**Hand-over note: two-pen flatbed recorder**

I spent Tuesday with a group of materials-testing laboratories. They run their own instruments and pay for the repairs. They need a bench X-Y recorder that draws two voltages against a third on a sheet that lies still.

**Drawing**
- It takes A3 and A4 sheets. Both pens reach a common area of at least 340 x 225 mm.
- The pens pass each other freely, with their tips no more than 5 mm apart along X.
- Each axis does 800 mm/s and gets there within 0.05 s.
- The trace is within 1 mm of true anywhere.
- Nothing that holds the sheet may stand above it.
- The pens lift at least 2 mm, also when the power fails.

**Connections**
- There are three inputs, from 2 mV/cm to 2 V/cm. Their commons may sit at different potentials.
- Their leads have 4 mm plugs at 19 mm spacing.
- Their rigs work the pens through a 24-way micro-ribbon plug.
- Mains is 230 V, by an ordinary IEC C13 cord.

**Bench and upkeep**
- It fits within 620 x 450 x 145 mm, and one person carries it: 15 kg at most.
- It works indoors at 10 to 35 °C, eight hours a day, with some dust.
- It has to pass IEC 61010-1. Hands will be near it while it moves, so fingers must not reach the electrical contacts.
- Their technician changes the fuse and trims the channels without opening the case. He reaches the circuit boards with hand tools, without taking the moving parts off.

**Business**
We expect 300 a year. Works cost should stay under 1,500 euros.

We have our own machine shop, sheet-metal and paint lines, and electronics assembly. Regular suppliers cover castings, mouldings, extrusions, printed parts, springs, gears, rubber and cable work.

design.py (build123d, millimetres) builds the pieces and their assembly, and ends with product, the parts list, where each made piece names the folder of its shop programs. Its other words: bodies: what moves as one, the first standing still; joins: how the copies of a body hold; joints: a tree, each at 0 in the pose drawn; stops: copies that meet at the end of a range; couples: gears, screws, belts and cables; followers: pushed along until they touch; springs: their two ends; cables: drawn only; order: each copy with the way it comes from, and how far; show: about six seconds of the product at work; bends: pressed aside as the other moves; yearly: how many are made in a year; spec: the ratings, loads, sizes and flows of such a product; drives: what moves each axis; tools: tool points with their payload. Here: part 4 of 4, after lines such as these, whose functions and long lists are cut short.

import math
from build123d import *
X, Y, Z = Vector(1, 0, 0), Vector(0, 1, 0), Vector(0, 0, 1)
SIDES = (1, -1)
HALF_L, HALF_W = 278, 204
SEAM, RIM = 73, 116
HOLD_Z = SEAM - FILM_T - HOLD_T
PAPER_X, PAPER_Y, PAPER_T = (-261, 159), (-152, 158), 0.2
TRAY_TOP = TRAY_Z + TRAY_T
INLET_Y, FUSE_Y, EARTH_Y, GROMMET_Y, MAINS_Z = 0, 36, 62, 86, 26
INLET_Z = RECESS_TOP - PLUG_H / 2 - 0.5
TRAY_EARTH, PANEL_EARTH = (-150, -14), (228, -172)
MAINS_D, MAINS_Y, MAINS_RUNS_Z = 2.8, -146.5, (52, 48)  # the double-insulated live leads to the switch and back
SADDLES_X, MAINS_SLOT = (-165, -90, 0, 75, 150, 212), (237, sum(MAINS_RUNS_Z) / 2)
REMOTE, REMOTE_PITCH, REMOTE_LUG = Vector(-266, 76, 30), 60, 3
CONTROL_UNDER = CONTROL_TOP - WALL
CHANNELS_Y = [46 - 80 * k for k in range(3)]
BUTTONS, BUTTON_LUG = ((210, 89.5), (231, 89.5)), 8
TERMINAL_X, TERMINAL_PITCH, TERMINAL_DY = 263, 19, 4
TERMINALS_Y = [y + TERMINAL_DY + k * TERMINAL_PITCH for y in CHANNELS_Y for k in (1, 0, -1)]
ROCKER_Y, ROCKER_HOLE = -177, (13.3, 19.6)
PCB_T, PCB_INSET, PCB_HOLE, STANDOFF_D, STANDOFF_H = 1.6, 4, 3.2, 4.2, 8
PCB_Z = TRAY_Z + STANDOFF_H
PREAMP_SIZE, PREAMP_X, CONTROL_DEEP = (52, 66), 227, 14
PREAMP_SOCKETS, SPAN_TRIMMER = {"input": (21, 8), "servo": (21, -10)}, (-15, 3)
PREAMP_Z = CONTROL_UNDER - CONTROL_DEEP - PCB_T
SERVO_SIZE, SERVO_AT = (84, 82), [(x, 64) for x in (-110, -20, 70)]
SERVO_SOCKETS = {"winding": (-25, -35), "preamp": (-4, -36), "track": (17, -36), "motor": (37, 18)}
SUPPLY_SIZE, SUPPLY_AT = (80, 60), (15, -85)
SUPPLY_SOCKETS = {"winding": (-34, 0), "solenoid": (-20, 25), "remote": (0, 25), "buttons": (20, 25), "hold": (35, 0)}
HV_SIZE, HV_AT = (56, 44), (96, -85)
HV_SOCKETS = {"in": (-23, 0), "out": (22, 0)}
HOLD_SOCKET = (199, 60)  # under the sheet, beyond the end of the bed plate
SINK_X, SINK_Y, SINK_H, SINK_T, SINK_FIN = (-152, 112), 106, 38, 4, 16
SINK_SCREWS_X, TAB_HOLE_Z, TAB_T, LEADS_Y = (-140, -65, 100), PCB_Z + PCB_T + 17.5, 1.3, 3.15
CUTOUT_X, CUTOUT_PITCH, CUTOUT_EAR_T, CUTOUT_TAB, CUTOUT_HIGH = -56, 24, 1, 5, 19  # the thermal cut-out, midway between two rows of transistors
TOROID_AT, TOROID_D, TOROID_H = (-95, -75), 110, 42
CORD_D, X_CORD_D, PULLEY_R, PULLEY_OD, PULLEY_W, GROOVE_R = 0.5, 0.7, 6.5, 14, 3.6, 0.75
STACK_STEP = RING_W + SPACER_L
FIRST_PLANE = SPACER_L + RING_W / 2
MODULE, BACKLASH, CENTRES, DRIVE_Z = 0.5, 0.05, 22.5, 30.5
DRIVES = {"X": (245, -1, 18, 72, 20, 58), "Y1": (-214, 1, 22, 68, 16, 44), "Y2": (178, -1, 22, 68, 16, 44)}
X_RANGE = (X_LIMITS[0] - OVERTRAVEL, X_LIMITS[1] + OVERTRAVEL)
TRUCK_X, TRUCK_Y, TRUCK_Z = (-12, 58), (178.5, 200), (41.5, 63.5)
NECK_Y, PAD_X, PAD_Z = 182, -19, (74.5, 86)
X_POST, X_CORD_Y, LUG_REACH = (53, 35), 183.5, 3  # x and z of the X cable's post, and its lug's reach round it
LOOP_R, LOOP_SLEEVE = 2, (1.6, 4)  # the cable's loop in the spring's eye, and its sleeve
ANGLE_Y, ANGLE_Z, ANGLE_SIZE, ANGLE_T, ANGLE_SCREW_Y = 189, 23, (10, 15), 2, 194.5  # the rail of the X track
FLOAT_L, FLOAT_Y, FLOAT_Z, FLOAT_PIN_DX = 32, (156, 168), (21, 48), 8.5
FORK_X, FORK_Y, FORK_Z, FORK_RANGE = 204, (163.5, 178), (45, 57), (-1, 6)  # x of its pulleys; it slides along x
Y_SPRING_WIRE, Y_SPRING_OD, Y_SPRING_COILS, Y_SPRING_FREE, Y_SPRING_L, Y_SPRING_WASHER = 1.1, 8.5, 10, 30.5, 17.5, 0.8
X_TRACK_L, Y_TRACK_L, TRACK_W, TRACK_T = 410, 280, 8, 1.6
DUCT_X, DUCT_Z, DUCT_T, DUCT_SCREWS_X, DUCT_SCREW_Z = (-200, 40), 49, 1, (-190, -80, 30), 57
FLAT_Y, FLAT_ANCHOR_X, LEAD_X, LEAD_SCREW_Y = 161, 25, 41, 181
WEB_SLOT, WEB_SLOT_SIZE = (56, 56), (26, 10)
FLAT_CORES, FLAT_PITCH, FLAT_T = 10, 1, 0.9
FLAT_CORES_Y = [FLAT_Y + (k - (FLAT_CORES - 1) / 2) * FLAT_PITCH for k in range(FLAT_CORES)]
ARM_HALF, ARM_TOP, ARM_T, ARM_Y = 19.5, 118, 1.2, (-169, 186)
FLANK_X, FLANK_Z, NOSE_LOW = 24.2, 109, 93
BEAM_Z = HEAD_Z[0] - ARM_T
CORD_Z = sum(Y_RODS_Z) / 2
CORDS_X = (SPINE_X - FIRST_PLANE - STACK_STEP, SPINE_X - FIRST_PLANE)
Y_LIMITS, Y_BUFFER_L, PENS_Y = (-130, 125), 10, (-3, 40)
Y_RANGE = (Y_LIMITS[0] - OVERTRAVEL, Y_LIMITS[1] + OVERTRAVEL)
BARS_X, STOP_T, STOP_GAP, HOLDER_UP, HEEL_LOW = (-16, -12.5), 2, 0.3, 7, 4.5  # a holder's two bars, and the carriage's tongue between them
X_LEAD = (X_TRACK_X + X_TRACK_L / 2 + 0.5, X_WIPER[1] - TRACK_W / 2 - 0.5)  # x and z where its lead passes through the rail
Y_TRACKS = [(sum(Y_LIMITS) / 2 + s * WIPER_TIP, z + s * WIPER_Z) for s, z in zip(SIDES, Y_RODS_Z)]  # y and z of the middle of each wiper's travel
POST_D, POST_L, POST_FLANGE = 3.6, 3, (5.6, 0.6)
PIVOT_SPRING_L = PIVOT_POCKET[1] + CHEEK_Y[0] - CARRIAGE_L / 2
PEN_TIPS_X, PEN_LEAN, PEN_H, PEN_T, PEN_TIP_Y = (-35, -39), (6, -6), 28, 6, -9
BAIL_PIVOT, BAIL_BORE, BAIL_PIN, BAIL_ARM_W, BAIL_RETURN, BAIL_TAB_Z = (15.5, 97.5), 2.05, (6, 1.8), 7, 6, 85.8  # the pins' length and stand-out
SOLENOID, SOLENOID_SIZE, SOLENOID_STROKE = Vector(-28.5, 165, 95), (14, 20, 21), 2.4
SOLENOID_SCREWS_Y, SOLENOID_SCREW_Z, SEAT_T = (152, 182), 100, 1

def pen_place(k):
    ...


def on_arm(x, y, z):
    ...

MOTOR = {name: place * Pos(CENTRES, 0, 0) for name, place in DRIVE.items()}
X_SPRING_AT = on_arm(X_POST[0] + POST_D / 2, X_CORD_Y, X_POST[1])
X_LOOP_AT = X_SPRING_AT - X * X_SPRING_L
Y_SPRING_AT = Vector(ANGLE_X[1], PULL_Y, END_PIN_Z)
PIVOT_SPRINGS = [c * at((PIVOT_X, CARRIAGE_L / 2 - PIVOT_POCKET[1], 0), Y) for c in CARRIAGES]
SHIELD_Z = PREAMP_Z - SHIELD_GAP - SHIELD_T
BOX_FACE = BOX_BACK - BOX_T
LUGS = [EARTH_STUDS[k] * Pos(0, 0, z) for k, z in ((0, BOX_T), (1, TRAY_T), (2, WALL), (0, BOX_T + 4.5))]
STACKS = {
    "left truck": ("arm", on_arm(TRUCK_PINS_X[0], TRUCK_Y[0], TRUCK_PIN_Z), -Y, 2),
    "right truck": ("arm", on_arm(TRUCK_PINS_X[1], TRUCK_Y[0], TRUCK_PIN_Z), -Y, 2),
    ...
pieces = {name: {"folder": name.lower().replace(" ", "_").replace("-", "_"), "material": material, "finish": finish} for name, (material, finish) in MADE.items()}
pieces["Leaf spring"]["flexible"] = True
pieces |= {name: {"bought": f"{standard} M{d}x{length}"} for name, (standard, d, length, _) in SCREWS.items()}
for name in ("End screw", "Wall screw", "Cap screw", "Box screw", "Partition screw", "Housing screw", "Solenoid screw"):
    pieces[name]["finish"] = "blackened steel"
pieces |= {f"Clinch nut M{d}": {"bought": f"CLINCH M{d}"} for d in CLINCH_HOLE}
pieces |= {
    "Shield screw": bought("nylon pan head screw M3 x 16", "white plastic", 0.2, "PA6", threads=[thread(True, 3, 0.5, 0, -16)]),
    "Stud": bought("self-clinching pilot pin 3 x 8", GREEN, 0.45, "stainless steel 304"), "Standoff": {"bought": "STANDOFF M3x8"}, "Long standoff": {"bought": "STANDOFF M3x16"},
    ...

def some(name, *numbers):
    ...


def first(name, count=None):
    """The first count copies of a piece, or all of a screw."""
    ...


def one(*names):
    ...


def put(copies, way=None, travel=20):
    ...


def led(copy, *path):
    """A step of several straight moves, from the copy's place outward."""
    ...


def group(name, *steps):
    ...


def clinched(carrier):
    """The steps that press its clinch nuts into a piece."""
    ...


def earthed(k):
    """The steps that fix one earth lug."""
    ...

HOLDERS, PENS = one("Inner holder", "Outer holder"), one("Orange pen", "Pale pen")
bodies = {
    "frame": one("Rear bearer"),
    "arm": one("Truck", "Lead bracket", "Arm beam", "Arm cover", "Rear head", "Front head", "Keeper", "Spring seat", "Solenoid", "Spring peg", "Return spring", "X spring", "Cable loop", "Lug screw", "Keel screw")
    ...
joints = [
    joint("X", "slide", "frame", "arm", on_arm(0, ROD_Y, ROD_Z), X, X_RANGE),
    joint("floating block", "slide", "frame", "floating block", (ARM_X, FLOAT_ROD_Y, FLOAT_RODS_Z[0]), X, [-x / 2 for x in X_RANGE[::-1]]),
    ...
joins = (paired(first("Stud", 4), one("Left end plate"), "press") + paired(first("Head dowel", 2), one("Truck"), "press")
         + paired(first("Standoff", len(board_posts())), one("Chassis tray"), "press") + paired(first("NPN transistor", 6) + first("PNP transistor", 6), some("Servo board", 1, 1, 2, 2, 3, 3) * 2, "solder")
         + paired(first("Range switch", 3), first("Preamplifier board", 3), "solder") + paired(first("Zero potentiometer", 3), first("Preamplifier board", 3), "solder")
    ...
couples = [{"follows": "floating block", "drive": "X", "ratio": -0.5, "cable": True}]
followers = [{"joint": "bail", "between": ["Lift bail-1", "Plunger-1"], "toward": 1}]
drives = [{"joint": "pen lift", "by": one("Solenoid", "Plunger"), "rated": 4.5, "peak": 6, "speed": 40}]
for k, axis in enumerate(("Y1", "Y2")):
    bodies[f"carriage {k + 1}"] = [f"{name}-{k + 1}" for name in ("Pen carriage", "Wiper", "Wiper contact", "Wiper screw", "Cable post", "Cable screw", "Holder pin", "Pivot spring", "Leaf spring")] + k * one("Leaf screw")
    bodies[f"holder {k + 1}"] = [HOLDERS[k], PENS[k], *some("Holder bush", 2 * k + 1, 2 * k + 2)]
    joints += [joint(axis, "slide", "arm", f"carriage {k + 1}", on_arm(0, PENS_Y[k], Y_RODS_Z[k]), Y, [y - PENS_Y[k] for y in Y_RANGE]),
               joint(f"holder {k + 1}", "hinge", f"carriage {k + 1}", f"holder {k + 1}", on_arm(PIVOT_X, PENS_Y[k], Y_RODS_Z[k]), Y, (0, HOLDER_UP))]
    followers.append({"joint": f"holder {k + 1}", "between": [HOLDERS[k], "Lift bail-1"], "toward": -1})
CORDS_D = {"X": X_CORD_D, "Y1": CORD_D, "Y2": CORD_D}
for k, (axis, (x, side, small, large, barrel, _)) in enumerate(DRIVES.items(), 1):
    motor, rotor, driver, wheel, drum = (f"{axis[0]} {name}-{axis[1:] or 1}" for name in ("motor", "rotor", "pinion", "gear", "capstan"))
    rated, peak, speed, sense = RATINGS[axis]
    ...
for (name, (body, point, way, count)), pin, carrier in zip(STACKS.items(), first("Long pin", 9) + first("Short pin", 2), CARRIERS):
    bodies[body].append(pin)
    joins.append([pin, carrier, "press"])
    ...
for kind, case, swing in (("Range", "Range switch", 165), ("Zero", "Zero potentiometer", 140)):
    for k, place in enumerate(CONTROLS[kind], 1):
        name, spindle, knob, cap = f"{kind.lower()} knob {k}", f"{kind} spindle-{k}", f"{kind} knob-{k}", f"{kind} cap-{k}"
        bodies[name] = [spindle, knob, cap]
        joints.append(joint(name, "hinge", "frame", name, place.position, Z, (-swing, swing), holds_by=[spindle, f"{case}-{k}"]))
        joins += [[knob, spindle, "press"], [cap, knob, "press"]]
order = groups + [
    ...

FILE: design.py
    group("controls", put("Control chassis-1"), *clinched("Control chassis-1"), put(first("Long standoff", 6), Z), put("Earth stud-3", Z), *earthed(3),
          put("Control panel-1", Z), put("Terminal strip-1", Z, 30), put(first("Red terminal", 6) + first("Black terminal", 3), Z),
          put(first("Terminal washer", 9), -Z), put(first("Terminal nut", 9), -Z), put("Mains switch-1", Z, 25), put(first("Button", 2), -Z), put(first("Button screw"), -Z),
          *[put(f"@preamplifier {k}", -Z, 30) for k in (1, 2, 3)], put(first("Panel nut", 6), Z), put(first("Short spacer", 6), -Z),
          put(first("Guard shield", 3), -Z, 30), put(first("Shield screw"), -Z, 30), put(first("Range knob", 3) + first("Zero knob", 3), Z), put(first("Range cap", 3) + first("Zero cap", 3), Z),
          put("Partition-1", -X), put("@plain cover", -X, 95), put(first("Partition screw"), -X)),
    put("Rear bearer-1"), *clinched("Rear bearer-1"), put("Oval grommet-1", Y), *[put(f"@{axis} drive", Y, 80) for axis in DRIVES], put(first("Block screw"), -Y),
    put("@tray", -Y, 30), put(first("Tray screw", 3), Y), put("@floating block", Y, 40), put(first("Guide screw"), -Y), put("Cable duct-1", Y, 40), put("Cable clip-1", Z, 30), put(first("Duct screw"), Y),
    put("@idler", Y, 55), put("Tension washer-1", -Y), put("Tension screw-1", -Y), put("@truck", Y, 60), put(first("Bracket washer", 4), -Y), put(first("Bracket screw"), -Y),
    put("@front bearer", -Y, 30), put(some("Tray screw", 4, 5, 6), -Y),
    put("Heat sink-1", Z, 60), put(first("Sink screw"), -Z), *[put(f"@servo {k}", Z, 60) for k in (1, 2, 3)], put(one("Supply board", "High-voltage board"), Z, 60),
    put(first("Board screw"), Z, 50), put(first("Transistor screw"), -Y), put("Thermal cut-out-1", -Y), put(first("Cut-out screw"), -Y), put("Transformer-1", Z, 60), put("Transformer bolt-1", -Z, 60), put("Transformer sleeve-1", Z, 50), put("Dished washer-1", Z), put("Transformer nut-1", Z),
    put("@bed", Z, 30), put(first("Bed washer", 4), -Z, 60), put(first("Bed screw"), -Z, 60),
    put("@arm", Z, 50), put(first("Head screw"), Z, 45), put("Arm cover-1", Z, 30), put(first("Cover screw"), Z),
    put("Right end plate-1", X, 30), put(some("End screw", 5, 6, 7, 8), X), put("@rear wall", Y, 50), put("@front wall", -Y, 50), put(first("Wall screw"), X),
    put("@left end", -X, 80), put(first("End screw", 4), -X),
    put("@controls", Z, 50), put(first("Housing screw"), X), put("Bottom cover-1", -Z), put(first("Floor screw"), -Z), put(first("Foot", 4), -Z), put(first("Foot screw"), -Z),

    led("Chart sheet-1", (0, 0, 0.5), (-450, 0, 0)), put(PENS[0], (pen_place(0) * Pos(0, 0, 1)).position - pen_place(0).position, 45),
    put(PENS[1], (pen_place(1) * Pos(0, 0, 1)).position - pen_place(1).position, 45),
]


def wrap(body, centre, radial, onward, quarters, radius=PULLEY_R, drift=Vector()):
    """Points round a pulley, from where the cable meets it; drift is the advance of a quarter turn along a capstan."""
    points = []
    for k in range(quarters + 1):
        points.append([body, centre + radial * radius + drift * k, onward])
        radial, onward = onward, -radial
    return points


def wound(axis, y, onward, advance):
    """Three and a half turns round a capstan, which drives the cable by friction."""
    x, *_, barrel, _ = DRIVES[axis]
    points = wrap("frame", Vector(x, y, DRIVE_Z), Z, onward, 14, (barrel + CORDS_D[axis]) / 2 + 0.1, Y * (advance / 14))
    points[7][0] = f"{axis} capstan"
    return points


def sheave(name, level, radial, onward, quarters):
    body, point, way, _ = STACKS[name]
    return wrap(body, point + way * (FIRST_PLANE + level * STACK_STEP), radial, onward, quarters)


def backward(points):
    return [[body, point, -way] for body, point, way in points[::-1]]


def y_cable(k):
    """From the carriage over the arm's pulleys, the truck, the left bracket or the fork, and the floating block to the capstan, and back the same way."""
    side, out = (("left", -X), ("right", X))[k]
    strands = [sheave(("lower head", "upper head")[j], 1 - k, Z, Y, 1) + sheave(f"{side} truck", 1 - j, -out, -Z, 1)
               + sheave(f"{side} end", j if k else 1 - j, Z, out, 2) + sheave(f"{side} block", j, Z, -out, 2) for j in (0, 1)]
    loop = strands[0] + wound(f"Y{k + 1}", FLOAT_Y[1] + FIRST_PLANE, out, STACK_STEP) + backward(strands[1])
    front, post = sheave("front", 1 - k, Z, -Y, 2), on_arm(CORDS_X[k], PENS_Y[k], CORD_Z + (2 * k - 1) * PULLEY_R)
    way = -Y if k else Y
    return [[f"carriage {k + 1}", post + way * (POST_D + CORD_D) / 2, way], *(front + loop if k else loop + front), [f"carriage {k + 1}", post - way * (POST_D + CORD_D) / 2, way]]


def x_cable():
    """From the post straight to the capstan, and round the idler to the spring, whose other eye is on the same post."""
    post, eye = on_arm(X_POST[0] + (POST_D + X_CORD_D) / 2, NECK_Y + 0.5, X_POST[1]), X_LOOP_AT - X * (2 * LOOP_R - X_CORD_D / 2 + LOOP_SLEEVE[1])
    return [["arm", post, X], *wound("X", X_CORD_Y - 1.5, X, 3), *sheave("X idler", 0, -Z, -X, 2), ["arm", eye, X]]


def wire(d, colour, *corners, body="frame"):
    """A lead through its corners, each bent at a radius of three diameters and a little more."""
    spots = [Vector(p) for p in corners]
    ways = [(b - a).normalized() for a, b in zip(spots, spots[1:])]
    through = [[body, spots[0], ways[0]]]
    for spot, a, b in zip(spots[1:], ways, ways[1:]):
        reach = 3.3 * d * math.tan(math.radians(a.get_angle(b)) / 2)
        through += [[body, spot - a * reach, a], [body, spot + b * reach, b]]
    return {"d": d, "finish": f"{colour} plastic", "through": through + [[body, spots[-1], ways[-1]]]}


def pair(d, apart, *corners, body="frame"):
    """A red and a black lead, on either side of one way."""
    return [wire(d, colour, *[Vector(p) + apart * s for p in corners], body=body) for s, colour in zip(SIDES, ("red", "black"))]


def plug(board, socket, z=PCB_Z + PCB_T + 7):
    return Vector(board[0] + socket[0], board[1] + socket[1], z)


def above(point, z):
    return Vector(point.X, point.Y, z)


def flat_core(y):
    """One core of the flat cable, from its clip on the duct round the rolling loop to its clip on the truck."""
    return [["frame", (FLAT_ANCHOR_X + 5, y, FLAT_LOW), -X], ["frame", (FLAT_ANCHOR_X - 110, y, FLAT_LOW), -X],
            ["arm", on_arm(LEAD_X - 25, y, FLAT_TOP), X], ["arm", on_arm(LEAD_X + 5, y, FLAT_TOP), X]]


def solenoid_lead(side, colour):
    """The two rear cores of the flat cable run on to the supply board and to the solenoid."""
    y, apart, spread, x = sum(FLAT_CORES_Y[-2:]) / 2, Vector(1, 1, 0) * side * FLAT_PITCH / 2, X * side * 2, WEB_SLOT[0] + 3
    fixed = [(x, 0, 61), (x, 124, 61), (x, 140, HIGH), (x, 154, HIGH), (x, y, FLAT_LOW), (FLAT_ANCHOR_X, y, FLAT_LOW)]
    moving = [(LEAD_X, y, FLAT_TOP), (51, y, FLAT_TOP), (51, 173.3, FLAT_TOP + 1), (34, 173.3, 71.5), (-14, 173.3, 71.5), (SOLENOID.X, 180, 71.5)]
    coil = [(SOLENOID.X, 180, 110), (SOLENOID.X, SOLENOID.Y + SOLENOID_SIZE[1] / 2, 110)]
    start = wire(FLAT_T, colour, SUPPLY["solenoid"] + spread, above(SUPPLY["solenoid"], 61) + spread, *[Vector(p) + apart for p in fixed])
    end = wire(FLAT_T, colour, *[Vector(on_arm(*p)) + apart for p in moving], *[Vector(on_arm(*p)) + spread for p in coil], body="arm")
    return start | {"through": start["through"][:-1] + flat_core(y + apart.Y) + end["through"][1:]}


def on_lug(k, side):
    return (LUGS[k - 1] * Pos(0, 0, 0.4)).position + side * 4.5


def toroid_lead(angle, out=0):
    return Vector(*TOROID_AT, TRAY_TOP + 30) + X.rotate(Axis.Z, angle) * (TOROID_D / 2 + out)


# Supply rails, all:
#   230 V, 2 A: inlet, fuse, mains switch and thermal cut-out in the live core, to the transformer, in double-insulated wire; the switch and the cut-out each cut every drive.
#   The earth goes to three studs, and to the transformer's screen.
#   3 x 24 V, 2.1 A peak: one isolated 18 V winding for each servo board, rectified there; its current-limited bridge drives that motor by two wires.
#   3 x 12 V, 50 mA: from each servo board's regulator to its preamplifier (four cores) and its feedback track (three cores; Y by the flat cable).
#   The preamplifier's swing ends at the limits, 2 mm short of the buffers. Span, gain and damping are trimmed from below.
#   24 V, 0.3 A: the fourth winding, rectified on the supply board, which switches the solenoid (flat cable) from the pen button or the remote socket.
#   12 V, 50 mA through the hold button to the high-voltage board, and from there 600 V through 10 megohms to the hold-down sheet and its bleed resistors.
INLET_TAB, FLAT_TOP, FLAT_LOW, HIGH, EARTH = BOX_FACE + 23, TRUCK_Z[1] + 2.5, DUCT_Z + 2.5, 56, "#b4c832"
SUPPLY, HV = ({name: plug(place, p) for name, p in sockets.items()} for place, sockets in ((SUPPLY_AT, SUPPLY_SOCKETS), (HV_AT, HV_SOCKETS)))
cables = [{"d": d, "finish": "steel", "through": points} for d, points in zip(CORDS_D.values(), (x_cable(), y_cable(0), y_cable(1)))]
SWITCH_LEADS = [[(x, MAINS_Y, z), (x, ROCKER_Y + s * 3.5, z), (TERMINAL_X, ROCKER_Y + s * 3.5, z), (TERMINAL_X, ROCKER_Y + s * 3.5, RIM - 17)]
                for s, z in zip(SIDES, MAINS_RUNS_Z) for x in [MAINS_SLOT[0] + 3]]
OVER_ALL = 65.5  # above the other leads over the boards
CUTOUT_LEADS = [[(x, 55, OVER_ALL), (x, 74, TAB_HOLE_Z), (x, SINK_Y - CUTOUT_HIGH, TAB_HOLE_Z)] for x in (CUTOUT_X + CUTOUT_TAB, CUTOUT_X - CUTOUT_TAB)]
cables += [
    wire(MAINS_D, "brown", (INLET_TAB, 7, INLET_Z - 2), (-198, 7, INLET_Z - 2), (-198, FUSE_Y, MAINS_Z), (BOX_FACE + 26, FUSE_Y, MAINS_Z)),
    wire(MAINS_D, "brown", (-220, FUSE_Y, MAINS_Z + 5), (-220, FUSE_Y, 52), (-190, MAINS_Y, MAINS_RUNS_Z[0]), *SWITCH_LEADS[0]),
    wire(MAINS_D, "brown", *SWITCH_LEADS[1][::-1], (-24, MAINS_Y, MAINS_RUNS_Z[1]), (-14, -95, OVER_ALL), *CUTOUT_LEADS[0]),
    wire(MAINS_D, "brown", *CUTOUT_LEADS[1][::-1], (-42, -10, OVER_ALL), toroid_lead(20, 12), toroid_lead(20)),
    wire(MAINS_D, "blue", (INLET_TAB, -7, INLET_Z - 2), (-195, -7, INLET_Z - 2), toroid_lead(180, 35), toroid_lead(180)),
    wire(2, EARTH, (INLET_TAB, 0, INLET_Z + 2), (-204, 0, INLET_Z + 2), (-204, 0, 42), (-228, EARTH_Y, 48), on_lug(1, Z)),
    wire(1.5, EARTH, toroid_lead(145), toroid_lead(145, 12), on_lug(2, -Y)),
    wire(2, EARTH, on_lug(4, -Z), (-222, EARTH_Y, 16), (-185, 20, 16), (-180, -5, 36), (-160, TRAY_EARTH[1], 36), on_lug(2, -X)),
    wire(2, EARTH, on_lug(2, X), (-140, TRAY_EARTH[1], 40), (140, TRAY_EARTH[1], 40), (PANEL_EARTH[0], -105, 40), (PANEL_EARTH[0], -105, 78), (PANEL_EARTH[0], -160, 78), on_lug(3, Y)),
    wire(2.4, "yellow", toroid_lead(-10), above(SUPPLY["winding"], TRAY_TOP + 30), SUPPLY["winding"]),
    wire(2.4, "grey", REMOTE + (8, 10, -4), (-222, GROMMET_Y, MAINS_Z), (-222, GROMMET_Y, 60), (-150, 4, 60), (SUPPLY["remote"].X, 4, 60), above(SUPPLY["remote"], 60), SUPPLY["remote"]),
    *pair(1.2, Y * 1.25, SUPPLY["hold"], above(SUPPLY["hold"], 48), above(HV["in"], 48), HV["in"]),
    *pair(1.8, Vector(-1.2, 2.5, 0), HV["out"], above(HV["out"], 50), (HOLD_SOCKET[0], -70, 50), (*HOLD_SOCKET, 50), (*HOLD_SOCKET, HOLD_Z - 7)),
    *[lead for k, (x, y) in enumerate(BUTTONS) for port in [SUPPLY["buttons"] + X * (5 * k - 2.5)]
      for lead in pair(1, X * 1.25, (x, y, CONTROL_UNDER - 9), (x, y, 62), (150, -45 - k * 3, 62), above(port, 62), port)],
    *[{"d": FLAT_T, "finish": "grey plastic", "through": flat_core(y)} for y in FLAT_CORES_Y[:-2]],
    *[solenoid_lead(s, colour) for s, colour in zip(SIDES, ("red", "black"))],
    *[wire(1.2, "grey", on_arm(LEAD_X + 5, FLAT_Y - 4 * k, FLAT_TOP), on_arm(52.5, FLAT_Y - 4 * k, FLAT_TOP), on_arm(52.5, 175 + 2 * k, FLAT_TOP + 1), on_arm(34, 175 + 2 * k, 73.5), on_arm(20.5, 175 + 2 * k, 73.5),
           on_arm(20.5, 175 + 2 * k, z), on_arm(20.5, 154, z), on_arm(FLANK_X - ARM_T - 0.8, y + Y_TRACK_L / 2, z), body="arm") for k, (y, z) in enumerate(Y_TRACKS)],
]
for k, (axis, board, y) in enumerate(zip(("Y1", "Y2", "X"), SERVO_AT, CHANNELS_Y)):
    port = {name: plug(board, p) for name, p in SERVO_SOCKETS.items()}
    exit_x, level, slot_x = PREAMP_X + PREAMP_SIZE[0] / 2, PREAMP_Z + PCB_T + 2.5, WEB_SLOT[0] - 6 + 4.5 * k + 4.5 * (k == 2)
    feed = ([(x, v, X_LEAD[1]) for x, v in ((X_LEAD[0], ANGLE_Y + ANGLE_T + TRACK_T), (X_LEAD[0], 180), (198.5, 172), (198.5, 160))] + [(198.5, 160, HIGH), (slot_x, 160, HIGH)] if axis == "X"
            else [(FLAT_ANCHOR_X + 5, FLAT_Y + 2 * k, FLAT_LOW), (slot_x, FLAT_Y + 2 * k, FLAT_LOW), (slot_x, 154, HIGH)])
    back = MOTOR[axis].position - Y * (DRIVES[axis][5] + 4)
    cables += [
        wire(2.4, "yellow", toroid_lead(95 - 25 * k), toroid_lead(95 - 25 * k, 20), above(port["winding"], TRAY_TOP + 30), port["winding"]),
        wire(2, "grey", (exit_x, y + PREAMP_SOCKETS["servo"][1], level), (262, y + PREAMP_SOCKETS["servo"][1], level), (262, y + PREAMP_SOCKETS["servo"][1], HIGH), (150, 14 - 4 * k, HIGH),
             (port["preamp"].X, 14 - 4 * k, HIGH), above(port["preamp"], HIGH), port["preamp"]),
        wire(1.6, "grey", *feed, (slot_x, 140, HIGH), (slot_x, 124, 60), (slot_x, 98, 60), above(port["track"], 60), port["track"]),
        *[wire(1.5, colour, port["motor"] + Y * 2 * s, above(port["motor"] + Y * 2 * s, 52 + k), (back.X + 9 * s, 72 + 2 * s, 52 + k), (back.X + 9 * s, 72 + 2 * s, DRIVE_Z), back + X * 9 * s)
          for s, colour in zip(SIDES, ("red", "black"))],
        *[wire(1, "red", (TERMINAL_X, TERMINALS_Y[3 * k + j], RIM - 13), (TERMINAL_X, TERMINALS_Y[3 * k + j], level), (257.5, y + PREAMP_SOCKETS["input"][1] + 1 - 2 * j, level),
               (exit_x, y + PREAMP_SOCKETS["input"][1] + 1 - 2 * j, level)) for j in (0, 1)],
        wire(1, "black", (TERMINAL_X, TERMINALS_Y[3 * k + 2], RIM - 13), (TERMINAL_X, TERMINALS_Y[3 * k + 2], SHIELD_Z + 0.5), (exit_x + 1, TERMINALS_Y[3 * k + 2], SHIELD_Z + 0.5)),
    ]

PLOT = [(-95, 110, -20), (-20, 35, 70), (55, -95, -10), (120, -20, -140), (175, 100, -30)]
product = {
    "name": "Two-pen X-Y flatbed recorder", "yearly": 300, "pieces": pieces, "bodies": bodies, "joins": joins, "joints": joints,
    "couples": couples, "followers": followers, "drives": drives, "order": order, "cables": cables,
    "stops": [{"joint": f"holder {k + 1}", "at": 0, "between": [pen, "Chart sheet-1"]} for k, pen in enumerate(PENS)]
    + [{"joint": f"holder {k}", "at": HOLDER_UP, "between": [name, f"Pen carriage-{k}"]} for k, name in enumerate(HOLDERS, 1)]
    + [{"joint": "X", "at": end, "between": [f"Ball bushing-{k}", f"X buffer-{k}"]} for k, end in enumerate(X_RANGE, 1)]
    + [{"joint": f"Y{k}", "at": end - y, "between": [f"Pen carriage-{k}", f"Y buffer-{k + j}"]} for k, y in enumerate(PENS_Y, 1) for j, end in zip((2, 0), Y_RANGE)]
    + [{"joint": "tension fork", "at": FORK_RANGE[1], "between": one("Tension fork", "Tension bracket")}],
    "springs": [{"copy": "Return spring-1", "from": ["arm", on_arm(SOLENOID.X, SOLENOID.Y, BEAM_Z + SEAT_T)], "to": ["bail", on_arm(SOLENOID.X, SOLENOID.Y, BAIL_TAB_Z)]},
                {"copy": "X spring-1", "from": ["arm", X_SPRING_AT], "to": ["arm", X_LOOP_AT]},
                {"copy": "Tension spring-1", "from": ["frame", Y_SPRING_AT], "to": ["tension fork", Y_SPRING_AT + X * Y_SPRING_L]}]
    + [{"copy": f"Pivot spring-{k}", "from": [f"carriage {k}", place.position], "to": [f"holder {k}", (place * Pos(0, 0, PIVOT_SPRING_L)).position]} for k, place in enumerate(PIVOT_SPRINGS, 1)],
    "bends": [list(pair) for pair in zip(first("Leaf spring", 2) + first("Wiper contact", 3), HOLDERS + first("Y track", 2) + one("X track"))],
    "tools": [{"on": pen, "at": on_arm(x, y + PEN_TIP_Y, SEAM + PAPER_T), "payload_kg": 0.003} for pen, x, y in zip(PENS, PEN_TIPS_X, PENS_Y)],
    "show": [{"move": {"pen lift": SOLENOID_STROKE}, "seconds": 0.3}, {"move": {"X": -170, "Y1": -110, "Y2": -150}, "seconds": 1}, {"move": {"pen lift": 0}, "seconds": 0.3},
             *[{"move": {"X": x, "Y1": a, "Y2": b}, "seconds": 0.7} for x, a, b in PLOT],
             {"move": {"pen lift": SOLENOID_STROKE}, "seconds": 0.3}, {"move": {"X": 0, "Y1": 0, "Y2": 0}, "seconds": 1}, {"move": {"pen lift": 0}, "seconds": 0.3}],
    "spec": {"size": [2 * HALF_L, 2 * HALF_W, None], "grams": 13000, "volts": 230, "watts": 70},
}
